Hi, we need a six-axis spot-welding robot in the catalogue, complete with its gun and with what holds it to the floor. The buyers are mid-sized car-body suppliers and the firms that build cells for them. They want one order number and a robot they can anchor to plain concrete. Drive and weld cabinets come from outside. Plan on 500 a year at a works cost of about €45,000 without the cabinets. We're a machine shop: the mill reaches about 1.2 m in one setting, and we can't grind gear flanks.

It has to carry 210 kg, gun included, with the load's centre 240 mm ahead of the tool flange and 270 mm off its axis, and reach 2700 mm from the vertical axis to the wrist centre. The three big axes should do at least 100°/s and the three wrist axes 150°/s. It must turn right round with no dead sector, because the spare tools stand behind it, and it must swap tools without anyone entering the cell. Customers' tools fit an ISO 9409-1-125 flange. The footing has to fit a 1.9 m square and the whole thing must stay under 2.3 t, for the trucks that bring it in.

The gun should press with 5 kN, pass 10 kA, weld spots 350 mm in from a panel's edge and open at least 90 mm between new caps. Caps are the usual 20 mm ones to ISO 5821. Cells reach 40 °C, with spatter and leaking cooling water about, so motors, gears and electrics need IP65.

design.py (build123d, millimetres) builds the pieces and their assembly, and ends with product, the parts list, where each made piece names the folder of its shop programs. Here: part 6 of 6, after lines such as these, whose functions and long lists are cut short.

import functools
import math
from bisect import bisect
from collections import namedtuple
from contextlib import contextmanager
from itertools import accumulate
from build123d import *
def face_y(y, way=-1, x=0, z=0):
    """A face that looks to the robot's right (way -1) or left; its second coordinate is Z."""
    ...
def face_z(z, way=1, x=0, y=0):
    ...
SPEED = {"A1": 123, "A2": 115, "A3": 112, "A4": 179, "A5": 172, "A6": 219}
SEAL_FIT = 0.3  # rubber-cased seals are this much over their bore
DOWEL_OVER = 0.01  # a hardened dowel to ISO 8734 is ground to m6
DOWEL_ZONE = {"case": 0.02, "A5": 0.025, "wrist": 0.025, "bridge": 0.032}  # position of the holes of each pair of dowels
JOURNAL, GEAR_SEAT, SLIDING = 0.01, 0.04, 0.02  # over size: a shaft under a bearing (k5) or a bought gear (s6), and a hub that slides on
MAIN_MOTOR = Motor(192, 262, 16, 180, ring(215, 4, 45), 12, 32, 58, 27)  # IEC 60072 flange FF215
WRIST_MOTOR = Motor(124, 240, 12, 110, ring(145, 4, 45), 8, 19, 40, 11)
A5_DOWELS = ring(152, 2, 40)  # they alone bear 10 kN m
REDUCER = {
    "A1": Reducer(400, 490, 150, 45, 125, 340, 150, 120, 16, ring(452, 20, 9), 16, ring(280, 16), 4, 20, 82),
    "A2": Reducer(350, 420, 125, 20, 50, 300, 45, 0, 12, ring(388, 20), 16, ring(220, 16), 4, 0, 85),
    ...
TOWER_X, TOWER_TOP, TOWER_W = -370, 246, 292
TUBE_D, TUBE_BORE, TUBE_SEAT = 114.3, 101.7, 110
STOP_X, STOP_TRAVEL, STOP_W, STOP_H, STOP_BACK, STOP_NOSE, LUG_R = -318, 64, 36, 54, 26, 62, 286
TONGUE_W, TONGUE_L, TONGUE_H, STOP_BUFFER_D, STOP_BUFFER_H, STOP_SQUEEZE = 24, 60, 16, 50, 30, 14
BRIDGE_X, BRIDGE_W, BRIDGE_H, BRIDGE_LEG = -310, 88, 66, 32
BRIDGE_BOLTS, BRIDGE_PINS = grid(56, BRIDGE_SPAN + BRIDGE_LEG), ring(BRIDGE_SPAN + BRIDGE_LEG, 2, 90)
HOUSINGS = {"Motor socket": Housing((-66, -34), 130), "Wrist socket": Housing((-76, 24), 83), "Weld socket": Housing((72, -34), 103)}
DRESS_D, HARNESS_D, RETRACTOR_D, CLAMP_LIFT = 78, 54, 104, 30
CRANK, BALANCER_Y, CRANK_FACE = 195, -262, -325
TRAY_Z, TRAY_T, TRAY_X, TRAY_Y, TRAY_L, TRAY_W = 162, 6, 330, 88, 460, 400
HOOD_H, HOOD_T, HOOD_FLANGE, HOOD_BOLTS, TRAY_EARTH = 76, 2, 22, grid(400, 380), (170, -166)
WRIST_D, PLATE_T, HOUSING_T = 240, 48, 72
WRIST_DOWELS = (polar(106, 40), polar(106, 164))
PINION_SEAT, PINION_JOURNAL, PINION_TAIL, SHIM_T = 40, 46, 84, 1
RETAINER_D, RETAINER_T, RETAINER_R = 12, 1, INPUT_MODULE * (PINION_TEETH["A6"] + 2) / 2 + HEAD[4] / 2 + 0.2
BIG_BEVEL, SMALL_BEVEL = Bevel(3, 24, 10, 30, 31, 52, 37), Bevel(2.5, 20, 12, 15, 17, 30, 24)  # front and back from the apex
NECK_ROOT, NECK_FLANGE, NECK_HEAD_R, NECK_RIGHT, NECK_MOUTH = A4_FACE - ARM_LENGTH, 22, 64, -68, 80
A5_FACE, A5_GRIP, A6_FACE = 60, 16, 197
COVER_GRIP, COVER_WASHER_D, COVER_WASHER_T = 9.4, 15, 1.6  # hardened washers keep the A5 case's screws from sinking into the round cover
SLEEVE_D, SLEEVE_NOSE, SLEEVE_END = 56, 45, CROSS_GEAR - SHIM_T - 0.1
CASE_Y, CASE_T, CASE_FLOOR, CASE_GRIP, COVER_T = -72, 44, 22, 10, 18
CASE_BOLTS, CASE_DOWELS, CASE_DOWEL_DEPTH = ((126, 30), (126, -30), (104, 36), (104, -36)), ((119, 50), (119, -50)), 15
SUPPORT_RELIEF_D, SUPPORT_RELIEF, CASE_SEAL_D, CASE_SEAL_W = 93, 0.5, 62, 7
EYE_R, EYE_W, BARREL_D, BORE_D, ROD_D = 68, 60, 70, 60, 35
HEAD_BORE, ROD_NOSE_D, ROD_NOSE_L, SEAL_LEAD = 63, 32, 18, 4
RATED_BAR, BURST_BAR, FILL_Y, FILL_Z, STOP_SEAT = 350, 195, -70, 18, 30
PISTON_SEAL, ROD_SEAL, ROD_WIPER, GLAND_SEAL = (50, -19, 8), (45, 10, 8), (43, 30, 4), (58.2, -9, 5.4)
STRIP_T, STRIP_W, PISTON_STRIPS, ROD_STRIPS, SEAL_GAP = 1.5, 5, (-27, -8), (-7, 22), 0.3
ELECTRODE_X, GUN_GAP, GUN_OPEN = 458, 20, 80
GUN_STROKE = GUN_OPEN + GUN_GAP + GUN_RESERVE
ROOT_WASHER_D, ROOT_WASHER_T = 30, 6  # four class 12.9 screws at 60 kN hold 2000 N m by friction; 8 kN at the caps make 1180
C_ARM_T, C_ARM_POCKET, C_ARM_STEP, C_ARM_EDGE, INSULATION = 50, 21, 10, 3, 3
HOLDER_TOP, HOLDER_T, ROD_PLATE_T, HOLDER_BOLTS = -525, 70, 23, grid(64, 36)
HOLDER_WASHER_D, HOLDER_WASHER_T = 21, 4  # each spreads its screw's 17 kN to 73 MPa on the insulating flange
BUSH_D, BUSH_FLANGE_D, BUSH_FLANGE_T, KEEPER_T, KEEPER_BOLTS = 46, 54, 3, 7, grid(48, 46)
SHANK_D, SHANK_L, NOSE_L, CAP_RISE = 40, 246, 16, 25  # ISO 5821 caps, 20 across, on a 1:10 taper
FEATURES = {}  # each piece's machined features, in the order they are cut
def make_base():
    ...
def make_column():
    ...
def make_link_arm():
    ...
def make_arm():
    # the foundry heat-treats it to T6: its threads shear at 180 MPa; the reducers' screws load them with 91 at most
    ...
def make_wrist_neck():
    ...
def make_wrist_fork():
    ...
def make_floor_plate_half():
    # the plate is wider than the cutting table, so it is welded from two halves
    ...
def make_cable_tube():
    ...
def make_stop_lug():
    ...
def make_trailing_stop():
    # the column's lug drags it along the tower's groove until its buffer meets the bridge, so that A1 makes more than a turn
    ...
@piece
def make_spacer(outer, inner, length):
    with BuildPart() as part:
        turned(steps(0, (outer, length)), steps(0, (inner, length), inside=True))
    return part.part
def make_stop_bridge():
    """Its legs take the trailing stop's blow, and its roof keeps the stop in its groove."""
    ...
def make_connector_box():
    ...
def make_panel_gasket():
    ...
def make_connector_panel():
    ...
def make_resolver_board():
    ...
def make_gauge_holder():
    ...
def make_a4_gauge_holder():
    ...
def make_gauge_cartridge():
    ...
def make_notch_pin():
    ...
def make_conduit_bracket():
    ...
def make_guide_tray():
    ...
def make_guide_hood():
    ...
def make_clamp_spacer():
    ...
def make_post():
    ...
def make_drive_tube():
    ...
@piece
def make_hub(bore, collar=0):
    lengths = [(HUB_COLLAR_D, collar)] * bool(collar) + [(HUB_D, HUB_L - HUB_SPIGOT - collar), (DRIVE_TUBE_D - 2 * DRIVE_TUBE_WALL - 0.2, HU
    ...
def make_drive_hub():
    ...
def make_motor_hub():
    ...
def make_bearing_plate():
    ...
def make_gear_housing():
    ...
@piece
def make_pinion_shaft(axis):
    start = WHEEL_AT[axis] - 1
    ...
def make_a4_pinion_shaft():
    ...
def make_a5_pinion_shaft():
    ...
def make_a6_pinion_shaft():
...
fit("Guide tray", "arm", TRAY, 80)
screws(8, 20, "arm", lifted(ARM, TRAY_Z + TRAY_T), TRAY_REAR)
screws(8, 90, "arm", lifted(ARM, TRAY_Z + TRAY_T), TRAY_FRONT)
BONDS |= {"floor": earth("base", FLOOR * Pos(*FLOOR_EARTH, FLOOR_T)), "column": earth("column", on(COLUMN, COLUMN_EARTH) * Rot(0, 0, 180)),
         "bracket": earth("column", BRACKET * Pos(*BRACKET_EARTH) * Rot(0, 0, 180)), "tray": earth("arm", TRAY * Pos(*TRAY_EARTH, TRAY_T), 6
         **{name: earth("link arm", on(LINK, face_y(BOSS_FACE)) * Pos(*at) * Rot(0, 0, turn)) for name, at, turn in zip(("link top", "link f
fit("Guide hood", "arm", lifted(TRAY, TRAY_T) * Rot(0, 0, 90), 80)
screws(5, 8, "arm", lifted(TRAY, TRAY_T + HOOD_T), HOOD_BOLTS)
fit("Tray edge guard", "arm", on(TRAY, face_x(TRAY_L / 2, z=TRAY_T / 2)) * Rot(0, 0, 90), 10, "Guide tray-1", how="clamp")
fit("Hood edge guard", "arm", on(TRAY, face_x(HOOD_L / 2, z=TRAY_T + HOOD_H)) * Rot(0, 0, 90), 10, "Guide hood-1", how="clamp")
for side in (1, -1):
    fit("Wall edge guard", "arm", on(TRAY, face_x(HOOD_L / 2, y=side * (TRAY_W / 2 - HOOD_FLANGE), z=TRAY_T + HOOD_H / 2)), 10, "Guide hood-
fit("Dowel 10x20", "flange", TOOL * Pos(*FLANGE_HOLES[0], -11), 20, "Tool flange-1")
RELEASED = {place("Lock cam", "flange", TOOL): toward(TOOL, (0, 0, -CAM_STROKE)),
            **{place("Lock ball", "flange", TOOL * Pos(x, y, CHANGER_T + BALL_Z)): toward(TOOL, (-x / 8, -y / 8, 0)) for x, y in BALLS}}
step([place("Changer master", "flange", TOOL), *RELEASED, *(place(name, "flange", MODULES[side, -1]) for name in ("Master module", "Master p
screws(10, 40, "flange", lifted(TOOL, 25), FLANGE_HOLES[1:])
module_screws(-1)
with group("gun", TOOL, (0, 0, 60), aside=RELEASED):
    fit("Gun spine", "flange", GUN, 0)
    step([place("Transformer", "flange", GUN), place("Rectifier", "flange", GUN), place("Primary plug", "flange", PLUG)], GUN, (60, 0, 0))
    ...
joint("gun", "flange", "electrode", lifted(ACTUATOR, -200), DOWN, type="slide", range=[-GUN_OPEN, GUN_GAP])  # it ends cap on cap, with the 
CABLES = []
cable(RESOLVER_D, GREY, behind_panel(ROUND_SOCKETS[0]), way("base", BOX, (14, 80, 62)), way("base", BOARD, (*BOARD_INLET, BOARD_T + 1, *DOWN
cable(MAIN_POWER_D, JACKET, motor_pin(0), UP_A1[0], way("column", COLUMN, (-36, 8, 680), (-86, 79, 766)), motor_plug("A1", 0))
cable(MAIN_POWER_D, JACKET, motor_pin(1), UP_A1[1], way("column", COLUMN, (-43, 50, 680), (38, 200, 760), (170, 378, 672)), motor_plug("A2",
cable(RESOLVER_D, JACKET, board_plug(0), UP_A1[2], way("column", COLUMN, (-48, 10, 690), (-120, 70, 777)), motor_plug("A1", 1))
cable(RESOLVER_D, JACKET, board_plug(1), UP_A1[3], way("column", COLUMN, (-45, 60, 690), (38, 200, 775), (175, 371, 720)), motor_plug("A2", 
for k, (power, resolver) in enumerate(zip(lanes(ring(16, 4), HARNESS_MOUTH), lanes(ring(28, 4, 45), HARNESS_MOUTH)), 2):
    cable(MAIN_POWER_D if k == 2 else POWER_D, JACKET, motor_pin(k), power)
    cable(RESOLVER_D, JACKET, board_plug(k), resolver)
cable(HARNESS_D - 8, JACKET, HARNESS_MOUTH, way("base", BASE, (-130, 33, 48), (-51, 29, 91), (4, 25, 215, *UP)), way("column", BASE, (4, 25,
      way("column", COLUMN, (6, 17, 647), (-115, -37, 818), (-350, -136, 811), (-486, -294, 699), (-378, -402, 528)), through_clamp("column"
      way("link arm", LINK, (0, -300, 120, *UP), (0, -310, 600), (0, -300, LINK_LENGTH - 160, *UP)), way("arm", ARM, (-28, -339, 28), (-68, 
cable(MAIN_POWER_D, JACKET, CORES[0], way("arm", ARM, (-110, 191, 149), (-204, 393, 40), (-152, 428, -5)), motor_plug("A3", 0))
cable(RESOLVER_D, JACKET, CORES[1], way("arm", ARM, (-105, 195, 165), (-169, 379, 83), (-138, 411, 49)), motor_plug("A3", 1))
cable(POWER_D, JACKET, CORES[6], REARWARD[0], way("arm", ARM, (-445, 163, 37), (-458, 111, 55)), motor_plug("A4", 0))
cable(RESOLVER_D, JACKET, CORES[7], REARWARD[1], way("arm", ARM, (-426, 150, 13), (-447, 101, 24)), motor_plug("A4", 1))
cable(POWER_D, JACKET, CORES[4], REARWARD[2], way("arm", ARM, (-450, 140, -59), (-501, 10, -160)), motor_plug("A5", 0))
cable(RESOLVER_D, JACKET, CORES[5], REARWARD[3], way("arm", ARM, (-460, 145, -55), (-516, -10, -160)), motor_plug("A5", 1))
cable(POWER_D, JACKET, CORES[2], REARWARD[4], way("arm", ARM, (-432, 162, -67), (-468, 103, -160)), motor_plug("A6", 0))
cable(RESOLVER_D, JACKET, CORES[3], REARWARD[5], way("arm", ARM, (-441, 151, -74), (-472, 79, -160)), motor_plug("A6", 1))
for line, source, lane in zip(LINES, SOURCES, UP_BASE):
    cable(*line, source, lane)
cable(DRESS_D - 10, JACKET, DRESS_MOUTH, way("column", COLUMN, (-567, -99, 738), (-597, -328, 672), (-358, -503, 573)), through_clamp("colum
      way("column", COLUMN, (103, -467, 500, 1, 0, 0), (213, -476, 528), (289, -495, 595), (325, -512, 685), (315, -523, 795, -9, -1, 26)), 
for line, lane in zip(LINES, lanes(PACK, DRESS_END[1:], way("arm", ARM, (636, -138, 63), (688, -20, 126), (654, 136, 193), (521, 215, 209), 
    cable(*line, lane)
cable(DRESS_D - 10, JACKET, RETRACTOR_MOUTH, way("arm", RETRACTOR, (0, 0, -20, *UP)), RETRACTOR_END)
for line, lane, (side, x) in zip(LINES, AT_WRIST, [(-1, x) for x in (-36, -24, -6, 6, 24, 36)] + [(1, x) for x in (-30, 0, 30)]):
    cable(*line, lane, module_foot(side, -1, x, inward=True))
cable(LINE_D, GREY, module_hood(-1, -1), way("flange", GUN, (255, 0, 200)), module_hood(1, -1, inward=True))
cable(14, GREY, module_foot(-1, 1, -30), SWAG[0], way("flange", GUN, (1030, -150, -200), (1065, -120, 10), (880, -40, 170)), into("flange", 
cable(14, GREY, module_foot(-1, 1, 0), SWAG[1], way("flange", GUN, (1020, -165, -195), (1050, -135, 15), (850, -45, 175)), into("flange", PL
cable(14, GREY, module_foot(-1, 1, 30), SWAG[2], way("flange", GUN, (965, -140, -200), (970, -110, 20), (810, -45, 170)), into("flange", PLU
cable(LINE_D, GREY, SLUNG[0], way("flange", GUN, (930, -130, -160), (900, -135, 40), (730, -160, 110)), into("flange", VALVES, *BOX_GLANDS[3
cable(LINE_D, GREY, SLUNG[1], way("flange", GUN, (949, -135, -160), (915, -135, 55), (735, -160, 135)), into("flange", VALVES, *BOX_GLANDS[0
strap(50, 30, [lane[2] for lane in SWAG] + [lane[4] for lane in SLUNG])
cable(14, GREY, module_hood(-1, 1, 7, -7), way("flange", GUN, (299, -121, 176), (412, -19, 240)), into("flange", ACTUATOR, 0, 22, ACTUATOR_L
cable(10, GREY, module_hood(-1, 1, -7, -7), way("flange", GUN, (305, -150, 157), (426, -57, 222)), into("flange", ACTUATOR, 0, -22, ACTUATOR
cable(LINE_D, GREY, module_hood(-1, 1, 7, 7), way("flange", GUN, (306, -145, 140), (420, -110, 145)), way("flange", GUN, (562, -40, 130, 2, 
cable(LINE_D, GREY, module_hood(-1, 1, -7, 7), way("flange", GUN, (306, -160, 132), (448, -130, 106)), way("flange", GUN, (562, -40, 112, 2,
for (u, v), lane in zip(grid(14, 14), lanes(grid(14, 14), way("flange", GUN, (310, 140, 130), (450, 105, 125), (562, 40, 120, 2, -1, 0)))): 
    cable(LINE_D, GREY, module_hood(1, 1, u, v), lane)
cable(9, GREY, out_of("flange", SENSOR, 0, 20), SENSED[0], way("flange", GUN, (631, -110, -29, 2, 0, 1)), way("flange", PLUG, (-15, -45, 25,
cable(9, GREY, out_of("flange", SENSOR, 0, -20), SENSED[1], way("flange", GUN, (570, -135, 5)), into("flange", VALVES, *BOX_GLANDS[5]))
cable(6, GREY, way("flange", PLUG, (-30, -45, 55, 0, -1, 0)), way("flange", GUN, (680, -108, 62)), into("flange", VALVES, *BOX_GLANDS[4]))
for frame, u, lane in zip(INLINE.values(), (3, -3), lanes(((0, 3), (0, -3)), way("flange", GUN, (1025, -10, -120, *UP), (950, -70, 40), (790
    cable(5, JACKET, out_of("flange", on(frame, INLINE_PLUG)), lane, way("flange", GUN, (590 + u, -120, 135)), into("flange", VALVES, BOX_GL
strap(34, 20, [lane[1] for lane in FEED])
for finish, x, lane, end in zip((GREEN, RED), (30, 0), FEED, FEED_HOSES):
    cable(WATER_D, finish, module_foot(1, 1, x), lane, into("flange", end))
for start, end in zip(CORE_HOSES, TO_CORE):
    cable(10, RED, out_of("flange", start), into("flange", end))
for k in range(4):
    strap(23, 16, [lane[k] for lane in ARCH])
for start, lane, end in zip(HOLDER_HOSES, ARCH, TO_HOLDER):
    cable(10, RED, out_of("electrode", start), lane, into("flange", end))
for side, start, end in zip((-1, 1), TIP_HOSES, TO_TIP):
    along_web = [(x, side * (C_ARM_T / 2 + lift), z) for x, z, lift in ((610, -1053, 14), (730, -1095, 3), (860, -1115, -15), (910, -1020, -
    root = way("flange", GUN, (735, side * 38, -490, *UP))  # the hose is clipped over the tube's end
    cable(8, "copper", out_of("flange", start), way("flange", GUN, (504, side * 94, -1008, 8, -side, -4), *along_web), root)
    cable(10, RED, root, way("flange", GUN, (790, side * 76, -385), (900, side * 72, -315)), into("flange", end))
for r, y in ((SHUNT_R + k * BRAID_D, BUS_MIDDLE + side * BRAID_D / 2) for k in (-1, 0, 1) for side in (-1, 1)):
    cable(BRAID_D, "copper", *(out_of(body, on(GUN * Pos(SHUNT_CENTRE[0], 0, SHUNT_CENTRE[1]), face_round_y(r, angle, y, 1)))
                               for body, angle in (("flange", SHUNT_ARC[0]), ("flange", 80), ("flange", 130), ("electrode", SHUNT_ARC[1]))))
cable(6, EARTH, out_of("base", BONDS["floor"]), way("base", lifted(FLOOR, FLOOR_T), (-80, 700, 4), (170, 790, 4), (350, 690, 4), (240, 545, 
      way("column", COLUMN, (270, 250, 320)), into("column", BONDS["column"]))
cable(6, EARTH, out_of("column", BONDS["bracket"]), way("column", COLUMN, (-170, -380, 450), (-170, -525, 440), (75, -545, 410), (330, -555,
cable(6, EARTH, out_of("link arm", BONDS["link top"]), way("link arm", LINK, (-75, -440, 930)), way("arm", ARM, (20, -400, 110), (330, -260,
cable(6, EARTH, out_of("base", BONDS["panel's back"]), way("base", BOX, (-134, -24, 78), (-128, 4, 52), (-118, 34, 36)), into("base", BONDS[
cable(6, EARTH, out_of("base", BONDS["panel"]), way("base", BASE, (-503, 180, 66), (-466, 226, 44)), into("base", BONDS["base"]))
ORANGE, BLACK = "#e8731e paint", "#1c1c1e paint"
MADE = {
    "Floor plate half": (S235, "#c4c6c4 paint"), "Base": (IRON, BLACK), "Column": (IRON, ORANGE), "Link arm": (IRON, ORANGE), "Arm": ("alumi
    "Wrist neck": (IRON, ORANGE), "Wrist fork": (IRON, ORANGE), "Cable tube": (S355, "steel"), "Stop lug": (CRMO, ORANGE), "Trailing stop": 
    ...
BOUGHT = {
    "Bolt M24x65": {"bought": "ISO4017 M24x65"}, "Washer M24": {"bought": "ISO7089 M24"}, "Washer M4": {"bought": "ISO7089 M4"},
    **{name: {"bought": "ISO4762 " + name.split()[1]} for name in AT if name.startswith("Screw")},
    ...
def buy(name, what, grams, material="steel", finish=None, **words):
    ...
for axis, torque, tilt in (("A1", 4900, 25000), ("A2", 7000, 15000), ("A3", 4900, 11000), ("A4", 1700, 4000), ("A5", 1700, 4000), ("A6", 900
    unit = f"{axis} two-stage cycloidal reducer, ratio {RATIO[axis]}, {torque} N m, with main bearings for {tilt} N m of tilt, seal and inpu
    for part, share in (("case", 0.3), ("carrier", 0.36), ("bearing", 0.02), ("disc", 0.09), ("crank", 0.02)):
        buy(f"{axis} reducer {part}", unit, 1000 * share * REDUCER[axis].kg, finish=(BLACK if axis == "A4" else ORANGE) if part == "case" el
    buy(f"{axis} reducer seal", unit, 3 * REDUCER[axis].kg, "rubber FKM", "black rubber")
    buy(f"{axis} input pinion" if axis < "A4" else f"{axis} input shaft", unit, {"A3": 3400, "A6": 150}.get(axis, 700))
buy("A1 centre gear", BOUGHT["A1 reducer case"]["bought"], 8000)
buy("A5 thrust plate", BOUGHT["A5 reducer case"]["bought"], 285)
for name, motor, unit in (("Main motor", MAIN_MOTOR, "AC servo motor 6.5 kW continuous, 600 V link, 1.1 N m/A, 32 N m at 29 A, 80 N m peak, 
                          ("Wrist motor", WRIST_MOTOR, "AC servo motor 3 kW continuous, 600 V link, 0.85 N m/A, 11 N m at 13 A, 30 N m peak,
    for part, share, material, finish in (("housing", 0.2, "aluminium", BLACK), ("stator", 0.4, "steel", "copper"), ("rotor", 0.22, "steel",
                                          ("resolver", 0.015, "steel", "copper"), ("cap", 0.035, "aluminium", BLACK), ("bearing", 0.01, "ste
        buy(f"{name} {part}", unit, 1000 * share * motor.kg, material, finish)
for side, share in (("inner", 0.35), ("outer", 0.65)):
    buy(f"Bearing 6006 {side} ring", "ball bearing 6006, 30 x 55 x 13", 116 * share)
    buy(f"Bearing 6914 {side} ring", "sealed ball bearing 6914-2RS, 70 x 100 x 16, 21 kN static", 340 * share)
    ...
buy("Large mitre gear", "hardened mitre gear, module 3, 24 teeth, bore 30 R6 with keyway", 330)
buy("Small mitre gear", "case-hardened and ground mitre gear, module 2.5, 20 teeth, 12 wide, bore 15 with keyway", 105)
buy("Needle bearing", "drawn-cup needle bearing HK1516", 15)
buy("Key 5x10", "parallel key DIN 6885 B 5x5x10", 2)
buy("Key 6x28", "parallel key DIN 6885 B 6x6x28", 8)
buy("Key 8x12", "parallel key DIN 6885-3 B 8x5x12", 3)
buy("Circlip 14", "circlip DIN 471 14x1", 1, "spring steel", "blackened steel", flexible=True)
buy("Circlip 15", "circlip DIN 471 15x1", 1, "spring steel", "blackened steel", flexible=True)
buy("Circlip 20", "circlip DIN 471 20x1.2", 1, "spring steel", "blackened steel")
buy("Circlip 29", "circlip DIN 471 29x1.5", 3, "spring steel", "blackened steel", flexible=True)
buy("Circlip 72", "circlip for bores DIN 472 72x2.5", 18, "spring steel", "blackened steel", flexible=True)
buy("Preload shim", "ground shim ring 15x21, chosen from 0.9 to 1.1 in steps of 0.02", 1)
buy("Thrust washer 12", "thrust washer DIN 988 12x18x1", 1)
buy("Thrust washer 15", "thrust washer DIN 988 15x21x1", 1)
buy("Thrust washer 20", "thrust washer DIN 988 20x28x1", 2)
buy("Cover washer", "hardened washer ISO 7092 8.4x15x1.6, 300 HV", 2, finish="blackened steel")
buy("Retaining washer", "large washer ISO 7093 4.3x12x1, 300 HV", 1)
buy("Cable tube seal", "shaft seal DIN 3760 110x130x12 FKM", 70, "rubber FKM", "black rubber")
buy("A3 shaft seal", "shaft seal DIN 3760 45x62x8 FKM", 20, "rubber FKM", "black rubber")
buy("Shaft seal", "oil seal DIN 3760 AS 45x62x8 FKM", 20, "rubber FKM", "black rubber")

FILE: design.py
buy("Gear case seal", "oil seal DIN 3760 A 45x62x7 FKM", 18, "rubber FKM", "black rubber")
buy("Pinion seal", "shaft seal DIN 3760 20x35x7 FKM", 7, "rubber FKM", "black rubber")
buy("Sealing cap", "bore sealing cap 80x8 NBR", 45, "rubber NBR", "black rubber")
buy("Oil plug", "magnetic screw plug DIN 908 M16x1.5 with seal", 22, finish="zinc steel")
buy("Small oil plug", "magnetic screw plug DIN 908 M10x1 with seal", 8, finish="zinc steel")
buy("Drain plug", "magnetic taper plug DIN 906 M16x1.5", 12, finish="zinc steel")
buy("Floor anchor", "floor anchor M24 with thick washer", 500, finish="blackened steel")
buy("Flat-sided pin", "hardened and ground flat-sided locating pin 20 x 60, shank s6", 120)
buy("A1 buffer", "polyurethane stop buffer 50x30 with M10 stud", 100, "TPU", "white plastic")
buy("Buffer", "polyurethane stop buffer 40x26 with M10 stud", 60, "TPU", "white plastic")
buy("A5 buffer", "polyurethane stop buffer 30x5 with M6 stud", 8, "TPU", "black plastic")
buy("Gauge cartridge", "mastering gauge cartridge M8x1 with sprung pin, stroke 8, and cap", 14, "stainless steel")
buy("Notch pin", "hardened reference notch for a mastering gauge, shank 6 s6", 3)
buy("Accumulator", "diaphragm accumulator 0.95 l, 350 bar, nitrogen at 145 bar, M18x1.5", 4200, finish=BLACK)
buy("Breather", "breather filter M5", 6, "brass C360", "black plastic")
buy("Cable eye", "eye screw M6x10", 14, finish="blackened steel")
buy("Arm tape", "self-adhesive glass cloth tape, 25 wide", 10, "fabric", "black rubber", flexible=True)
buy("Pressure gauge", "pressure gauge 63, 400 bar, M16x1.5", 220, "stainless steel")
buy("Fill valve", "hydraulic filling coupling with check valve and cap, 400 bar, M16x1.5", 60, finish="zinc steel")
buy("Stop valve", "screw-in needle stop valve, 400 bar, M16x1.5", 50, finish="zinc steel")
buy("Bursting plug", f"screw plug with reverse-buckling bursting disc {BURST_BAR} bar, M16x1.5", 45, finish="zinc steel")
buy("Rod bellows", "rod bellows 35 x 52, 14 folds, 80 to 400 long, NBR", 130, "rubber NBR", "black rubber")
buy("Piston seal", "hydraulic piston lip seal ISO 5597 60x50x7, polyurethane, 400 bar, 0.5 m/s", 6, "TPU", "#2458b8 rubber")
buy("Rod seal", "hydraulic rod lip seal ISO 5597 35x45x7, polyurethane, 400 bar, 0.5 m/s", 4, "TPU", "#2458b8 rubber")
buy("Rod wiper", "wiper lip seal ISO 6195 35x43x4, polyurethane", 2, "TPU", "#2458b8 rubber")
buy("Piston guide strip", "split guide strip 60x57x4.8, bronze-filled PTFE", 4, "PTFE", "#6b5238 plastic", flexible=True)
buy("Rod guide strip", "split guide strip 35x38x4.8, bronze-filled PTFE", 3, "PTFE", "#6b5238 plastic", flexible=True)
buy("Back-up ring", "split back-up ring 58.2x63x1.4, PTFE", 1, "PTFE", "white plastic", flexible=True)
buy("Dress clamp", "hinged conduit clamp NW70 on foot", 260, "PA6-GF30", "black plastic")
buy("Harness clamp", "hinged conduit clamp NW48 on foot", 200, "PA6-GF30", "black plastic")
buy("Corrugated conduit", "corrugated conduit NW70, 700 long", 420, "PA6", "black plastic")
buy("Retractor tube", "dress pack retractor NW70 with ball outlet", 1100, "PA6", "black plastic")
buy("Retractor coil", BOUGHT["Retractor tube"]["bought"], 600)
buy("Retractor ring", "retaining circlip for conduit NW70, polyamide", 6, "PA6", "black plastic")
buy("Motor socket", "keyed modular panel connector 24B: five modules of 2 x 80 A 1000 V, one of 12 x 10 A for the brakes, and earth", 420, "aluminium")
buy("Wrist socket", "keyed modular panel connector 10B: three modules of 3 x 40 A 690 V, and earth", 240, "aluminium")
buy("Gun motor socket", "keyed power connector M23, 630 V 28 A, 3 poles, earth and brake, body M25x1.5", 80, "brass", "#e8731e plastic")
buy("Weld socket", "keyed panel connector 16B, 2 x 200 A 1000 V and earth", 380, "aluminium")
buy("Signal socket", "keyed signal connector M23, 12 poles, each with its own coding, body M25x1.5", 70, "brass", "nickel")
buy("Hose coupling", "bulkhead coupling for water or air, M25x1.5", 80, "brass")
buy("Lock nut", "lock nut M25x1.5", 12, "brass", "nickel")
buy("Cable entry", "split cable entry frame 150 x 66, IP66, with gasket and 18 slit grommets", 140, "PA6-GF30 V0", "black plastic")
buy("Sealing washer", "bonded sealing washer 8.7x14x1, steel with NBR lip", 1, finish="zinc steel")
buy("Throat liner", "snap-in throat liner for 4 inch pipe, rounded, polyamide", 25, "PA6", "black plastic")
buy("Tray edge guard", "clip-on edge guard for 6 sheet, PVC with steel clip core, 380 long", 45, "PVC", "black plastic")
buy("Hood edge guard", "clip-on edge guard for 2 sheet, PVC with steel clip core, 346 long", 30, "PVC", "black plastic")
buy("Wall edge guard", "clip-on edge guard for 2 sheet, PVC with steel clip core, 66 long", 6, "PVC", "black plastic")
buy("Cable lug M6", "crimp cable lug DIN 46234, 16 mm2, M6", 5, "copper", "tin")
buy("Cable lug M8", "crimp cable lug DIN 46234, 16 mm2, M8", 6, "copper", "tin")
buy("Standoff", "hexagon spacer M3 x 12, male and female", 2, "brass")
buy("Harness saddle", "two-hole conduit saddle 46", 120, finish=BLACK)
buy("Valve terminal", "fieldbus terminal 24 V with water valve outputs and flow monitor input", 1500, "aluminium", "#6b665a paint")
buy("Water valve", "coaxial solenoid valve for water, 24 V 8 W, normally shut, bore 10, M16x1.5, M12 plug", 280, "brass")
buy("Flow monitor", "flow monitor 24 V, 2 to 20 l/min, with non-return flap, M16x1.5, M12 plug", 240, "brass")
buy("Weld sensor box", "weld current and force sensor amplifier 24 V", 800, "aluminium")
buy("Changer master", "tool changer 300 kg, ISO 9409-1-125, robot side with air-driven ball-lock clamp, its valve and media modules", 5200, "aluminium")
buy("Master module", BOUGHT["Changer master"]["bought"], 1500, "aluminium", "#9aa0a4 paint")
buy("Master plug", BOUGHT["Changer master"]["bought"], 300, "aluminium", BLACK)
buy("Changer tool side", "tool changer 300 kg, tool side with hardened clamp ring and media modules", 3800, "aluminium", "#1d4a6b paint")
buy("Tool module", BOUGHT["Changer tool side"]["bought"], 1500, "aluminium", "#9aa0a4 paint")
buy("Tool plug", BOUGHT["Changer tool side"]["bought"], 300, "aluminium", BLACK)
buy("Lock ball", BOUGHT["Changer master"]["bought"], 17)
buy("Lock cam", BOUGHT["Changer master"]["bought"], 750)
buy("Lock race", BOUGHT["Changer tool side"]["bought"], 520)
buy("Actuator case", f"servo cylinder for welding guns, 8 kN, stroke {GUN_STROKE}: motor 2 kW, roller screw, brake, resolver, non-turning rod with M12 and dowel hole", 12000, "aluminium")
buy("Actuator rod", BOUGHT["Actuator case"]["bought"], 3000, finish="chrome")
buy("Transformer", "water-cooled welding transformer 180 kVA, 500 V 1000 Hz, with rectifier and thermostat", 20000, "aluminium")
buy("Rectifier", BOUGHT["Transformer"]["bought"], 11000, "copper", "#3a3a3e paint")
buy("Primary plug", BOUGHT["Transformer"]["bought"], 700, "PA6-GF30", "#3a3a3e plastic")
buy("Fixed shunt end", "pressed ferrule of a braided copper shunt 1200 mm2, transformer end", 800, "copper")
buy("Moving shunt end", "pressed ferrule of a braided copper shunt 1200 mm2, electrode end", 1500, "copper")
buy("Electrode cap", "electrode cap ISO 5821 F1 20x22, CuCrZr", 40, "copper")
buy("Insulating bush M8", "insulating bush M8, glass epoxy", 4, "phenolic laminate", "#b8a040 plastic")
buy("Insulating bush M12", "insulating bush M12, glass epoxy", 9, "phenolic laminate", "#b8a040 plastic")
buy("Root washer", "thick washer DIN 7349 13x30x6", 26, finish="zinc steel")
buy("Holder washer", "thick washer DIN 7349 8.4x21x4", 9, finish="zinc steel")
buy("Guide bush", "flanged polymer plain bearing 40x46x40", 25, "PTFE", "black plastic")
buy("Insulating sleeve", "ground insulating sleeve 12x16x50, glass epoxy", 8, "phenolic laminate", "#b8a040 plastic")
buy("Hose fitting", "push-in hose fitting 10, M10x1 with seal", 20, "brass")
buy("Feed fitting", "push-in hose fitting 15, M16x1.5 with seal", 45, "brass")
buy("Tube fitting", "push-in fitting for copper tube 8, M10x1 with seal", 20, "brass")

def threads_of(part):
    """The threads among a piece's features, in its own coordinates."""
    found = []
    for f in FEATURES[id(part)]:
        if f["kind"] == "thread":
            found.append({"male": True, "d": f["d"], "pitch": f["pitch"], "from": [0, 0, f["z0"]], "to": [0, 0, f["z1"]]})
        elif f["kind"] in ("tap", "stud"):
            found += [{"male": f["kind"] == "stud", "d": f["d"], "pitch": f["pitch"], "from": point(f["plane"].location, *p, 0), "to": point(f["plane"].location, *p, -f["depth"])} for p in f["points"]]
    return found


if __name__ == "__main__":
    THREADS = {}

    def copies(name, part):
        if not name.startswith(("Screw", "Bolt")) and threads_of(part):
            THREADS[name] = {"threads": threads_of(part)}
        return [frame * part for frame in AT[name]]

    assembly = Compound(children=[
        *copies("Floor plate half", make_floor_plate_half()),  # Floor plate half
        *copies("Column", make_column()),  # Column
        *copies("Stop lug", make_stop_lug()),  # Stop lug
        *copies("Base", make_base()),  # Base
        *copies("Cable tube", make_cable_tube()),  # Cable tube
        *copies("Stop bridge", make_stop_bridge()),  # Stop bridge
        *copies("Trailing stop", make_trailing_stop()),  # Trailing stop
        *copies("Connector box", make_connector_box()),  # Connector box
        *copies("Panel gasket", make_panel_gasket()),  # Panel gasket
        *copies("Connector panel", make_connector_panel()),  # Connector panel
        *copies("Resolver board", make_resolver_board()),  # Resolver board
        *copies("Link arm", make_link_arm()),  # Link arm
        *copies("Balancer head", make_balancer_head()),  # Balancer head
        *copies("Balancer barrel", make_balancer_barrel()),  # Balancer barrel
        *copies("Balancer eye", make_balancer_eye()),  # Balancer eye
        *copies("Balancer rod", make_balancer_rod()),  # Balancer rod
        *copies("Balancer piston", make_balancer_piston()),  # Balancer piston
        *copies("Balancer gland", make_balancer_gland()),  # Balancer gland
        *copies("Pivot spacer", make_pivot_spacer()),  # Pivot spacer
        *copies("Pivot pin", make_pivot_pin()),  # Pivot pin
        *copies("Pivot cover", make_pivot_cover()),  # Pivot cover
        *copies("Crank pin", make_crank_pin()),  # Crank pin
        *copies("Crank spacer", make_crank_spacer()),  # Crank spacer
        *copies("Arm", make_arm()),  # Arm
        *copies("Wrist neck", make_wrist_neck()),  # Wrist neck
        *copies("Hollow shaft", make_hollow_shaft()),  # Hollow shaft
        *copies("Inner shaft", make_inner_shaft()),  # Inner shaft
        *copies("Cross shaft", make_cross_shaft()),  # Cross shaft
        *copies("Bearing sleeve", make_bearing_sleeve()),  # Bearing sleeve
        *copies("A4 wheel", make_a4_wheel()),  # A4 wheel
        *copies("A5 wheel", make_a5_wheel()),  # A5 wheel
        *copies("A6 wheel", make_a6_wheel()),  # A6 wheel
        *copies("Gear housing", make_gear_housing()),  # Gear housing
        *copies("Bearing plate", make_bearing_plate()),  # Bearing plate
        *copies("A4 pinion shaft", make_a4_pinion_shaft()),  # A4 pinion shaft
        *copies("Bearing spacer", make_bearing_spacer()),  # Bearing spacer
        *copies("A5 pinion shaft", make_a5_pinion_shaft()),  # A5 pinion shaft
        *copies("A6 pinion shaft", make_a6_pinion_shaft()),  # A6 pinion shaft
        *copies("Drive tube", make_drive_tube()),  # Drive tube
        *copies("Drive hub", make_drive_hub()),  # Drive hub
        *copies("Motor hub", make_motor_hub()),  # Motor hub
        *copies("Neck guard", make_neck_guard()),  # Neck guard
        *copies("Wrist fork", make_wrist_fork()),  # Wrist fork
        *copies("Round cover", make_round_cover()),  # Round cover
        *copies("Gear case", make_gear_case()),  # Gear case
        *copies("Cross wheel", make_cross_wheel()),  # Cross wheel
        *copies("Cross pinion", make_cross_pinion()),  # Cross pinion
        *copies("Oval cover", make_oval_cover()),  # Oval cover
        *copies("Tool flange", make_tool_flange()),  # Tool flange
        *copies("Gauge holder", make_gauge_holder()),  # Gauge holder
        *copies("A4 gauge holder", make_a4_gauge_holder()),  # A4 gauge holder
        *copies("Conduit bracket", make_conduit_bracket()),  # Conduit bracket
        *copies("Clamp spacer", make_clamp_spacer()),  # Clamp spacer
        *copies("Post", make_post()),  # Post
        *copies("Guide tray", make_guide_tray()),  # Guide tray
        *copies("Guide hood", make_guide_hood()),  # Guide hood
        *copies("Gun spine", make_gun_spine()),  # Gun spine
        *copies("Adapter plate", make_adapter_plate()),  # Adapter plate
        *copies("Gun cheek", make_gun_cheek()),  # Gun cheek
        *copies("Gun head", make_gun_head()),  # Gun head
        *copies("Bus bar", make_bus_bar()),  # Bus bar
        *copies("Rod plate", make_rod_plate()),  # Rod plate
        *copies("Electrode holder", make_electrode_holder()),  # Electrode holder
        *copies("Water tube", make_water_tube()),  # Water tube
        *copies("Rod insulator", make_rod_insulator()),  # Rod insulator
        *copies("Electrode shank", make_electrode_shank()),  # Electrode shank
        *copies("C arm", make_c_arm()),  # C arm
        *copies("Tip water tube", make_tip_water_tube()),  # Tip water tube
        *copies("Shank guide", make_shank_guide()),  # Shank guide
        *copies("Bush keeper", make_bush_keeper()),  # Bush keeper
        *copies("Root insulator", make_root_insulator()),  # Root insulator
        *copies("Return bar", make_return_bar()),  # Return bar
        *copies("Cap adapter", make_cap_adapter()),  # Cap adapter
        *copies("Hose shelf", make_hose_shelf()),  # Hose shelf
        *copies("Water manifold", make_water_manifold()),  # Water manifold
        *copies("Floor anchor", make_anchor()),  # Floor anchor
        *copies("Dowel 20x60", make_dowel(20, 60)),  # Dowel 20x60
        *copies("Flat-sided pin", make_flat_sided_pin()),  # Flat-sided pin
        *copies("Cable tube seal", make_lip_seal(TUBE_SEAT, 130, 12)),  # Cable tube seal
        *copies("A1 centre gear", make_centre_gear()),  # A1 centre gear
        *copies("A1 reducer case", make_reducer_case(REDUCER["A1"])),  # A1 reducer case
        *copies("A1 reducer carrier", make_reducer_carrier(REDUCER["A1"])),  # A1 reducer carrier
        *copies("A1 reducer bearing", make_reducer_bearing(REDUCER["A1"])),  # A1 reducer bearing
        *copies("A1 reducer seal", make_reducer_seal(REDUCER["A1"])),  # A1 reducer seal
        *copies("A1 reducer disc", make_reducer_disc(REDUCER["A1"])),  # A1 reducer disc
        *copies("A1 reducer crank", make_reducer_crank(REDUCER["A1"])),  # A1 reducer crank
        *copies("O-ring 395x3", make_o_ring(395, 3)),  # O-ring 395x3
        *copies("O-ring 215x3", make_o_ring(215, 3)),  # O-ring 215x3
        *copies("Washer M24", make_ring(44, 25, 4)),  # Washer M24
        *copies("Bolt M24x65", make_foot_bolt()),  # Bolt M24x65
        *copies("A1 buffer", make_buffer(STOP_BUFFER_D, STOP_BUFFER_H, 10, 10)),  # A1 buffer
        *copies("Hard dowel 16x40", make_dowel(16 + DOWEL_OVER, 40)),  # Hard dowel 16x40
        *copies("Hard dowel 12x30", make_dowel(12 + DOWEL_OVER, 30)),  # Hard dowel 12x30
        *copies("Main motor stator", make_motor_stator(MAIN_MOTOR)),  # Main motor stator
        *copies("Main motor rotor", make_motor_rotor(MAIN_MOTOR)),  # Main motor rotor
        *copies("Main motor housing", make_motor_housing(MAIN_MOTOR)),  # Main motor housing
        *copies("Main motor brake", make_motor_brake(MAIN_MOTOR)),  # Main motor brake
        *copies("Main motor resolver", make_motor_resolver(MAIN_MOTOR)),  # Main motor resolver
        *copies("Main motor cap", make_motor_cap(MAIN_MOTOR)),  # Main motor cap
        *copies("Main motor bearing", make_motor_bearing(MAIN_MOTOR)),  # Main motor bearing
        *copies("A1 input pinion", make_input_pinion(72)),  # A1 input pinion
        *copies("Oil plug", make_oil_plug()),  # Oil plug
        *copies("Small oil plug", make_oil_plug(10, 1, 8)),  # Small oil plug
        *copies("Drain plug", make_drain_plug()),  # Drain plug
        *copies("Motor socket", make_panel_socket(HOUSINGS["Motor socket"].span)),  # Motor socket
        *copies("Wrist socket", make_panel_socket(HOUSINGS["Wrist socket"].span)),  # Wrist socket
        *copies("Weld socket", make_panel_socket(HOUSINGS["Weld socket"].span)),  # Weld socket
        *copies("Signal socket", make_round_socket()),  # Signal socket
        *copies("Gun motor socket", make_round_socket()),  # Gun motor socket
        *copies("Hose coupling", make_round_socket()),  # Hose coupling
        *copies("Lock nut", make_lock_nut()),  # Lock nut
        *copies("Cable entry", make_cable_entry()),  # Cable entry
        *copies("Sealing washer", make_ring(14, 8.7, 1)),  # Sealing washer
        *copies("Throat liner", make_throat_liner()),  # Throat liner
        *copies("Tray edge guard", make_edge_guard(TRAY_T, TRAY_W - 20)),  # Tray edge guard
        *copies("Hood edge guard", make_edge_guard(HOOD_T, TRAY_W - 2 * HOOD_FLANGE - 10)),  # Hood edge guard
        *copies("Wall edge guard", make_edge_guard(HOOD_T, HOOD_H - 10)),  # Wall edge guard
        *copies("Standoff", make_standoff()),  # Standoff
        *copies("A2 reducer case", make_reducer_case(REDUCER["A2"])),  # A2 reducer case
        *copies("A2 reducer carrier", make_reducer_carrier(REDUCER["A2"])),  # A2 reducer carrier
        *copies("A2 reducer bearing", make_reducer_bearing(REDUCER["A2"])),  # A2 reducer bearing
        *copies("A2 reducer seal", make_reducer_seal(REDUCER["A2"])),  # A2 reducer seal
        *copies("A2 reducer disc", make_reducer_disc(REDUCER["A2"])),  # A2 reducer disc
        *copies("A2 reducer crank", make_reducer_crank(REDUCER["A2"])),  # A2 reducer crank
        *copies("O-ring 345x3", make_o_ring(345, 3)),  # O-ring 345x3
        *copies("O-ring 130x3", make_o_ring(130, 3)),  # O-ring 130x3
        *copies("A2 input pinion", make_input_pinion(118)),  # A2 input pinion
        *copies("Buffer", make_buffer()),  # Buffer
        *copies("O-ring 58x3", make_o_ring(58, 3)),  # O-ring 58x3
        *copies("Piston seal", make_u_ring(PISTON_SEAL[0], BORE_D, PISTON_SEAL[2] - 1)),  # Piston seal
        *copies("Rod seal", make_u_ring(ROD_D, ROD_SEAL[0], ROD_SEAL[2] - 1)),  # Rod seal
        *copies("Rod wiper", make_u_ring(ROD_D, ROD_WIPER[0], ROD_WIPER[2] - 0.2)),  # Rod wiper
        *copies("Piston guide strip", make_circlip(BORE_D - 2 * STRIP_T, BORE_D - 0.04, STRIP_W - 0.2)),  # Piston guide strip
        *copies("Rod guide strip", make_circlip(ROD_D + 0.04, ROD_D + 2 * STRIP_T, STRIP_W - 0.2)),  # Rod guide strip
        *copies("Back-up ring", make_circlip(GLAND_SEAL[0], HEAD_BORE, 1.4, 0.4)),  # Back-up ring
        *copies("Rod bellows", make_bellows()),  # Rod bellows
        *copies("Rod end", make_rod_end()),  # Rod end
        *copies("Bearing 2207 inner ring", make_bearing("2207", inner=True)),  # Bearing 2207 inner ring
        *copies("Bearing 2207 outer ring", make_bearing("2207", inner=False)),  # Bearing 2207 outer ring
        *copies("Circlip 72", make_circlip(67, ROD_CLIP_D, ROD_CLIP_T, 14)),  # Circlip 72
        *copies("Stop valve", make_stop_valve()),  # Stop valve
        *copies("Bursting plug", make_bursting_plug()),  # Bursting plug
        *copies("Accumulator", make_accumulator()),  # Accumulator
        *copies("Breather", make_breather()),  # Breather
        *copies("Cable eye", make_cable_eye()),  # Cable eye
        *copies("Arm tape", make_arm_tape()),  # Arm tape
        *copies("Fill valve", make_fill_valve()),  # Fill valve
        *copies("Pressure gauge", make_gauge()),  # Pressure gauge
        *copies("Bearing 2209 inner ring", make_bearing("2209", inner=True)),  # Bearing 2209 inner ring
        *copies("Bearing 2209 outer ring", make_bearing("2209", inner=False)),  # Bearing 2209 outer ring
        *copies("A3 shaft seal", make_lip_seal(45, 62, 8)),  # A3 shaft seal
        *copies("A3 reducer case", make_reducer_case(REDUCER["A3"])),  # A3 reducer case
        *copies("A3 reducer carrier", make_reducer_carrier(REDUCER["A3"])),  # A3 reducer carrier
        *copies("A3 reducer bearing", make_reducer_bearing(REDUCER["A3"])),  # A3 reducer bearing
        *copies("A3 reducer seal", make_reducer_seal(REDUCER["A3"])),  # A3 reducer seal
        *copies("A3 reducer disc", make_reducer_disc(REDUCER["A3"])),  # A3 reducer disc
        *copies("A3 reducer crank", make_reducer_crank(REDUCER["A3"])),  # A3 reducer crank
        *copies("O-ring 265x3", make_o_ring(265, 3)),  # O-ring 265x3
        *copies("O-ring 115x3", make_o_ring(115, 3)),  # O-ring 115x3
        *copies("A3 input pinion", make_input_pinion(270)),  # A3 input pinion
        *copies("Needle bearing", make_ring(21, 15.05, 16)),  # Needle bearing
        *copies("Bearing 6006 inner ring", make_bearing("6006", inner=True)),  # Bearing 6006 inner ring
        *copies("Bearing 6006 outer ring", make_bearing("6006", inner=False)),  # Bearing 6006 outer ring
        *copies("Key 8x12", make_key(30, 12)),  # Key 8x12
        *copies("Large mitre gear", make_mitre_gear(BIG_BEVEL)),  # Large mitre gear
        *copies("Key 5x10", make_key(15, 10)),  # Key 5x10
        *copies("Small mitre gear", make_mitre_gear(SMALL_BEVEL)),  # Small mitre gear
        *copies("Sealing cap", make_ring(NECK_MOUTH + SEAL_FIT, 0, 8)),  # Sealing cap
        *copies("Bearing 6201 inner ring", make_bearing("6201", inner=True)),  # Bearing 6201 inner ring
        *copies("Bearing 6201 outer ring", make_bearing("6201", inner=False)),  # Bearing 6201 outer ring
        *copies("Bearing 30202 inner ring", make_bearing("30202", inner=True)),  # Bearing 30202 inner ring
        *copies("Bearing 30202 outer ring", make_bearing("30202", inner=False)),  # Bearing 30202 outer ring
        *copies("Bearing 32004 inner ring", make_bearing("32004", inner=True)),  # Bearing 32004 inner ring
        *copies("Bearing 32004 outer ring", make_bearing("32004", inner=False)),  # Bearing 32004 outer ring
        *copies("Preload shim", make_ring(21, 15.1, SHIM_T)),  # Preload shim
        *copies("Shaft seal", make_lip_seal(45, 62, 8)),  # Shaft seal
        *copies("Gear case seal", make_lip_seal(SLEEVE_NOSE, CASE_SEAL_D, CASE_SEAL_W)),  # Gear case seal
        *copies("Bearing 6914 inner ring", make_bearing("6914", inner=True)),  # Bearing 6914 inner ring
        *copies("Bearing 6914 outer ring", make_bearing("6914", inner=False)),  # Bearing 6914 outer ring
        *copies("Cover washer", make_ring(COVER_WASHER_D, 8.4, COVER_WASHER_T)),  # Cover washer
        *copies("Retaining washer", make_ring(RETAINER_D, 4.3, RETAINER_T)),  # Retaining washer
        *copies("Pinion seal", make_lip_seal(20, 35, 7)),  # Pinion seal
        *copies("O-ring 106x2", make_o_ring(106, 2)),  # O-ring 106x2
        *copies("O-ring 43x2", make_o_ring(43, 2)),  # O-ring 43x2
        *copies("A4 input shaft", make_input_shaft("A4")),  # A4 input shaft
        *copies("A4 reducer case", make_reducer_case(REDUCER["A4"])),  # A4 reducer case
        *copies("A4 reducer carrier", make_reducer_carrier(REDUCER["A4"])),  # A4 reducer carrier
        *copies("A4 reducer bearing", make_reducer_bearing(REDUCER["A4"])),  # A4 reducer bearing
        *copies("A4 reducer seal", make_reducer_seal(REDUCER["A4"])),  # A4 reducer seal
        *copies("A4 reducer disc", make_reducer_disc(REDUCER["A4"])),  # A4 reducer disc
        *copies("A4 reducer crank", make_reducer_crank(REDUCER["A4"])),  # A4 reducer crank
        *copies("O-ring 100x3", make_o_ring(100, 3)),  # O-ring 100x3
        *copies("Thrust washer 12", make_ring(18, 12.1, SHIM_T)),  # Thrust washer 12
        *copies("Circlip 14", make_circlip(13.4, 19, 1)),  # Circlip 14
        *copies("Thrust washer 15", make_ring(21, 15.1, SHIM_T)),  # Thrust washer 15
        *copies("Dowel 8x24", make_dowel(8, 24)),  # Dowel 8x24
        *copies("Bearing 6204 inner ring", make_bearing("6204", inner=True)),  # Bearing 6204 inner ring
        *copies("Bearing 6204 outer ring", make_bearing("6204", inner=False)),  # Bearing 6204 outer ring
        *copies("Thrust washer 20", make_ring(28, 20.1, SHIM_T)),  # Thrust washer 20
        *copies("Circlip 20", make_circlip(19, 26, 1.2)),  # Circlip 20
        *copies("Circlip 29", make_circlip(27.6, 35, 1.5)),  # Circlip 29
        *copies("Key 6x28", make_key(19, 28)),  # Key 6x28
        *copies("A5 buffer", make_buffer(30, 5, 6, 6)),  # A5 buffer
        *copies("Gauge cartridge", make_gauge_cartridge()),  # Gauge cartridge
        *copies("Notch pin", make_notch_pin()),  # Notch pin
        *copies("A5 input shaft", make_input_shaft("A5")),  # A5 input shaft
        *copies("A5 thrust plate", make_thrust_plate()),  # A5 thrust plate
        *copies("A5 reducer case", make_reducer_case(REDUCER["A5"])),  # A5 reducer case
        *copies("A5 reducer carrier", make_reducer_carrier(REDUCER["A5"])),  # A5 reducer carrier
        *copies("A5 reducer bearing", make_reducer_bearing(REDUCER["A5"])),  # A5 reducer bearing
        *copies("A5 reducer seal", make_reducer_seal(REDUCER["A5"])),  # A5 reducer seal
        *copies("A5 reducer disc", make_reducer_disc(REDUCER["A5"])),  # A5 reducer disc
        *copies("A5 reducer crank", make_reducer_crank(REDUCER["A5"])),  # A5 reducer crank
        *copies("O-ring 185x3", make_o_ring(185, 3)),  # O-ring 185x3
        *copies("O-ring 90x3", make_o_ring(90, 3)),  # O-ring 90x3
        *copies("A6 input shaft", make_input_shaft("A6")),  # A6 input shaft
        *copies("A6 reducer case", make_reducer_case(REDUCER["A6"])),  # A6 reducer case
        *copies("A6 reducer carrier", make_reducer_carrier(REDUCER["A6"])),  # A6 reducer carrier
        *copies("A6 reducer bearing", make_reducer_bearing(REDUCER["A6"])),  # A6 reducer bearing
        *copies("A6 reducer seal", make_reducer_seal(REDUCER["A6"])),  # A6 reducer seal
        *copies("A6 reducer disc", make_reducer_disc(REDUCER["A6"])),  # A6 reducer disc
        *copies("A6 reducer crank", make_reducer_crank(REDUCER["A6"])),  # A6 reducer crank
        *copies("O-ring 155x3", make_o_ring(155, 3)),  # O-ring 155x3
        *copies("Circlip 15", make_circlip(14.3, 20, 1)),  # Circlip 15
        *copies("Wrist motor stator", make_motor_stator(WRIST_MOTOR)),  # Wrist motor stator
        *copies("Wrist motor rotor", make_motor_rotor(WRIST_MOTOR)),  # Wrist motor rotor
        *copies("Wrist motor housing", make_motor_housing(WRIST_MOTOR)),  # Wrist motor housing
        *copies("Wrist motor brake", make_motor_brake(WRIST_MOTOR)),  # Wrist motor brake
        *copies("Wrist motor resolver", make_motor_resolver(WRIST_MOTOR)),  # Wrist motor resolver
        *copies("Wrist motor cap", make_motor_cap(WRIST_MOTOR)),  # Wrist motor cap
        *copies("Wrist motor bearing", make_motor_bearing(WRIST_MOTOR)),  # Wrist motor bearing
        *copies("Harness clamp", make_conduit_clamp(HARNESS_D)),  # Harness clamp
        *copies("Dress clamp", make_conduit_clamp(DRESS_D)),  # Dress clamp
        *copies("Corrugated conduit", make_conduit()),  # Corrugated conduit
        *copies("Retractor tube", make_retractor()),  # Retractor tube
        *copies("Retractor coil", make_ring(RETRACTOR_D - 16, RETRACTOR_D - 26, 290)),  # Retractor coil
        *copies("Retractor ring", make_retractor_ring()),  # Retractor ring
        *copies("Harness saddle", make_harness_saddle()),  # Harness saddle
        *copies("Cable lug M8", make_cable_lug(8)),  # Cable lug M8
        *copies("Cable lug M6", make_cable_lug(6)),  # Cable lug M6
        *copies("Dowel 10x20", make_dowel(10, 20)),  # Dowel 10x20
        *copies("Changer master", make_changer_master()),  # Changer master
        *copies("Master module", make_changer_module()),  # Master module
        *copies("Master plug", make_module_plug()),  # Master plug
        *copies("Transformer", make_transformer()),  # Transformer
        *copies("Rectifier", make_rectifier()),  # Rectifier
        *copies("Primary plug", make_primary_plug()),  # Primary plug
        *copies("Changer tool side", make_changer_tool_side()),  # Changer tool side
        *copies("Tool module", make_changer_module()),  # Tool module

        *copies("Tool plug", make_module_plug()),  # Tool plug
        *copies("Dowel 12x40", make_dowel(12, 40)),  # Dowel 12x40
        *copies("Actuator case", make_actuator_case()),  # Actuator case
        *copies("Actuator rod", make_actuator_rod()),  # Actuator rod
        *copies("Insulating bush M8", make_flanged_bush(8.2, 11.8, HOLDER_WASHER_D + 1, ROD_PLATE_T - 1, INSULATION)),  # Insulating bush M8
        *copies("Hose fitting", make_hose_fitting()),  # Hose fitting
        *copies("Valve terminal", make_terminal_box(86, 116, BOX_GLANDS, sideways=True)),  # Valve terminal
        *copies("Weld sensor box", make_terminal_box(40, 180, ((0, 20), (0, -20)))),  # Weld sensor box
        *copies("Fixed shunt end", make_shunt_end(0)),  # Fixed shunt end
        *copies("Moving shunt end", make_shunt_end(1)),  # Moving shunt end
        *copies("Guide bush", make_flanged_bush(SHANK_D + 0.2, BUSH_D, BUSH_FLANGE_D, 40, BUSH_FLANGE_T)),  # Guide bush
        *copies("Washer M4", make_ring(9, 4.3, 0.8)),  # Washer M4
        *copies("Holder washer", make_ring(HOLDER_WASHER_D, 8.4, HOLDER_WASHER_T)),  # Holder washer
        *copies("Hard dowel 6x16", make_dowel(6 + DOWEL_OVER, 16)),  # Hard dowel 6x16
        *copies("Insulating bush M12", make_flanged_bush(12.2, 15.8, ROOT_WASHER_D, C_ARM_T - 1, INSULATION)),  # Insulating bush M12
        *copies("Root washer", make_ring(ROOT_WASHER_D, 13, ROOT_WASHER_T)),  # Root washer
        *copies("Insulating sleeve", make_ring(16 + GEAR_SEAT, 12, C_ARM_T)),  # Insulating sleeve
        *copies("Tube fitting", make_hose_fitting()),  # Tube fitting
        *copies("Dowel 12x80", make_dowel(12, 80)),  # Dowel 12x80
        *copies("Electrode cap", make_electrode_cap()),  # Electrode cap
        *copies("O-ring 17x2.5", make_o_ring(17, 2.5)),  # O-ring 17x2.5
        *copies("O-ring 21x2.5", make_o_ring(21, 2.5)),  # O-ring 21x2.5
        *copies("Feed fitting", make_hose_fitting(16, 1.5)),  # Feed fitting
        *copies("Water valve", make_inline_unit()),  # Water valve
        *copies("Flow monitor", make_inline_unit()),  # Flow monitor
        *copies("Lock ball", make_lock_ball()),  # Lock ball
        *copies("Lock cam", make_lock_cam()),  # Lock cam
        *copies("Lock race", make_lock_race()),  # Lock race
        *copies("Screw M16x110", make_screw(16, 110)),  # Screw M16x110
        *copies("Screw M16x130", make_screw(16, 130)),  # Screw M16x130
        *copies("Screw M16x90", make_screw(16, 90)),  # Screw M16x90
        *copies("Screw M16x60", make_screw(16, 60)),  # Screw M16x60
        *copies("Screw M12x35", make_screw(12, 35)),  # Screw M12x35
        *copies("Screw M8x25", make_screw(8, 25)),  # Screw M8x25
        *copies("Screw M4x8", make_screw(4, 8)),  # Screw M4x8
        *copies("Screw M3x6", make_screw(3, 6)),  # Screw M3x6
        *copies("Screw M6x16", make_screw(6, 16)),  # Screw M6x16
        *copies("Screw M12x50", make_screw(12, 50)),  # Screw M12x50
        *copies("Screw M12x55", make_screw(12, 55)),  # Screw M12x55
        *copies("Screw M8x35", make_screw(8, 35)),  # Screw M8x35
        *copies("Screw M6x20", make_screw(6, 20)),  # Screw M6x20
        *copies("Screw M10x40", make_screw(10, 40)),  # Screw M10x40
        *copies("Screw M10x180", make_screw(10, 180)),  # Screw M10x180
        *copies("Screw M10x35", make_screw(10, 35)),  # Screw M10x35
        *copies("Screw M8x50", make_screw(8, 50)),  # Screw M8x50
        *copies("Screw M8x30", make_screw(8, 30)),  # Screw M8x30
        *copies("Screw M10x20", make_screw(10, 20)),  # Screw M10x20
        *copies("Screw M8x20", make_screw(8, 20)),  # Screw M8x20
        *copies("Screw M10x25", make_screw(10, 25)),  # Screw M10x25
        *copies("Screw M8x55", make_screw(8, 55)),  # Screw M8x55
        *copies("Screw M6x12", make_screw(6, 12)),  # Screw M6x12
        *copies("Screw M8x90", make_screw(8, 90)),  # Screw M8x90
        *copies("Screw M8x120", make_screw(8, 120)),  # Screw M8x120
        *copies("Screw M8x12", make_screw(8, 12)),  # Screw M8x12
        *copies("Screw M6x8", make_screw(6, 8)),  # Screw M6x8
        *copies("Screw M5x8", make_screw(5, 8)),  # Screw M5x8
        *copies("Screw M5x25", make_screw(5, 25)),  # Screw M5x25
        *copies("Screw M5x40", make_screw(5, 40)),  # Screw M5x40
        *copies("Screw M10x70", make_screw(10, 70)),  # Screw M10x70
        *copies("Screw M10x30", make_screw(10, 30)),  # Screw M10x30
        *copies("Screw M12x40", make_screw(12, 40)),  # Screw M12x40
        *copies("Screw M10x50", make_screw(10, 50)),  # Screw M10x50
        *copies("Screw M12x25", make_screw(12, 25)),  # Screw M12x25
        *copies("Screw M4x16", make_screw(4, 16)),  # Screw M4x16
        *copies("Screw M5x20", make_screw(5, 20)),  # Screw M5x20
        *copies("Screw M10x90", make_screw(10, 90)),  # Screw M10x90
        *copies("Screw M10x120", make_screw(10, 120)),  # Screw M10x120
        *copies("Screw M12x90", make_screw(12, 90)),  # Screw M12x90
        *copies("Screw M8x150", make_screw(8, 150)),  # Screw M8x150
    ])

    # rated and peak torque at each axis: the reducer's, or the motor's times ratio and efficiency, whichever is less
    TORQUE = {"A1": (4900, 12000), "A2": (7000, 17500), "A3": (4900, 12000), "A4": (1700, 4200), "A5": (1700, 4200), "A6": (900, 2200)}
    DOWEL_HOLES = {"Wrist fork": ("case", face_y(CASE_Y), CASE_DOWELS), "Gear case": ("case", face_z(0, -1), CASE_DOWELS),
                   "Wrist neck": ("A5", face_y(A5_FACE, 1), [(-u, v) for u, v in A5_DOWELS]),
                   "Bearing plate": ("wrist", face_z(PLATE_T), WRIST_DOWELS), "Gear housing": ("wrist", face_z(0, -1), [(u, -v) for u, v in WRIST_DOWELS]),
                   "Base": ("bridge", face_z(TOWER_TOP, x=BRIDGE_X), BRIDGE_PINS), "Stop bridge": ("bridge", face_z(0, -1), BRIDGE_PINS)}
    product = {
        "name": "Six-axis spot-welding robot, 210 kg, 2700 mm, with servo C gun",
        "yearly": 500,
        "pieces": {**{name: {"folder": name.lower().replace(" ", "_"), "material": material, "finish": finish, **THREADS.get(name, {})} for name, (material, finish) in MADE.items()},
                   **{name: {**entry, **THREADS.get(name, {})} for name, entry in BOUGHT.items()}},
        "bodies": BODIES,
        "joins": JOINS,
        "joints": JOINTS,
        "couples": COUPLES,
        "loops": [{"between": ["balancer rod", "link arm"], "at": point(LINK, -CRANK, BALANCER_Y, 0), "axis": toward(LINK, (0, 1, 0))}],
        "followers": [{"joint": "trailing stop", "between": ["Trailing stop-1", "Stop lug-1"], "pushed": True}],
        "stops": [*({"joint": "trailing stop", "at": way * STOP_TRAVEL, "between": [f"A1 buffer-{k}", "Stop bridge-1"]} for k, way in ((1, -1), (2, 1))),
                  {"joint": "gun", "at": GUN_GAP, "between": ["Electrode cap-1", "Electrode cap-2"]}, {"joint": "gun", "at": -GUN_OPEN, "between": ["Actuator rod-1", "Actuator case-1"]}],
        # the A6 motor turns with A4 as well as with A5
        "drives": [*({"joint": axis, "by": MOTORS[axis]["by"], "rated": rated, "peak": peak, "speed": SPEED[axis], "brake": True, **({"with": {"A5": "A4", "A6": "A5"}[axis]} if axis > "A4" else {})}
                     for axis, (rated, peak) in TORQUE.items()),
                   {"joint": "gun", "by": ["Actuator case-1", "Actuator rod-1"], "rated": 5000, "peak": 8000, "speed": 250, "brake": True}],
        # the gun and its changer are part of the 210 kg, and the counterbalance carries up to 7.5 kN m of A2's load
        "tools": [{"on": "Tool flange-1", "at": point(TOOL), "payload_kg": 210}],

        # Rails; all come from the controller's and the weld timer's cabinets, which hold the fuses and are left out, and end at the connector panel:
        #   3 x 400 V from the 600 V link, one drive an axis:
        #     A1 to A3 29 A, 73 A peak: motor socket (80 A), 4 mm2 cores; 66 V a 1000 rpm make 350, 340 and 313 V at full speed
        #     A4 to A6 13 A, 35 A peak: wrist socket (40 A), 2.5 mm2 cores; 51 V a 1000 rpm make 337, 354 and 302 V at full speed
        #     rated torque at full speed (A2 14 kW of its feed's 20 kVA, A4 5.3 of 9) lasts for a move; the motors' kW are the mean over a cycle
        #   24 V brakes, 1.1 A each, from the drives' brake outputs: a pair in each power cable
        #   24 V 0.5 A logic and RS-485: first signal socket to the resolver board, which makes 12 V for excitation and 3.3 V
        #   500 V 1000 Hz, 240 A at 20 % duty (107 A rms), from the weld inverter: weld socket, two 35 mm2 cores and earth, changer, transformer 50:1; 10 V 12 kA through the electrodes
        #   3 x 400 V, 5 A, 15 A peak, and 24 V brake from the seventh drive: gun motor socket, which no signal plug fits, to the servo cylinder; its resolver on the second signal socket
        #   24 V 4 A and fieldbus: third signal socket to the valve terminal, which reads the weld sensors, the transformer's thermostat and the flow monitor,
        #     and shuts the water valve and stops the weld when the flow fails
        # Each motor's resolver and thermistor go by its resolver cable to its plug on the board. There is no fan.
        # The stop buttons are on the pendant and the cell's fence: they cut all seven drives, the brakes' 24 V and the weld contactor.
        "cables": CABLES,
        "order": _steps[0],
        "show": [{"move": {"gun": GUN_GAP}, "seconds": 0.5}, {"move": {"gun": -GUN_OPEN}, "seconds": 0.5},
                 {"move": {"A1": -30, "A2": 12, "A3": -22, "A4": 25, "A5": -15, "A6": -30}, "seconds": 1.3},
                 {"move": {"A1": -65, "A2": 38, "A3": -30, "A4": -30, "A5": -25, "A6": 60}, "seconds": 1.4},
                 {"move": {"gun": GUN_GAP}, "seconds": 0.5}, {"move": {"gun": -GUN_OPEN}, "seconds": 0.5},
                 {"move": {"A1": 0, "A2": 0, "A3": 0, "A4": 0, "A5": 0, "A6": 0, "gun": 0}, "seconds": 1.6}],
        "tolerances": {name: {"features": [{"at": [round(c, 3) for c in face.from_local_coords((u, v, -5))], "size": "H7", "position": DOWEL_ZONE[joint]} for u, v in points]}
                       for name, (joint, face, points) in DOWEL_HOLES.items()},
        "stands": False,
        "mounted": ["Floor plate half-1", "Floor plate half-2", *ANCHORED],
        # the pieces' 2162 kg, floor plate and gun included, and an estimate for the cables and hoses (20)
        "spec": {"grams": 2182000, "mates": [["Tool flange-1", "PCD 125"]],
                 "ip": 65,  # motors, gear rooms, plugs and the electrics' room of the connector box, whose through threads take sealant
                 "loads": [{"on": "Tool flange-1", "newtons": 2060, "way": list(DOWN), "at": point(TOOL, 0, 270, 240)},
                           {"joint": "gun", "newtons": 5000}, {"in": "Balancer barrel-1", "bar": RATED_BAR}]},
    }
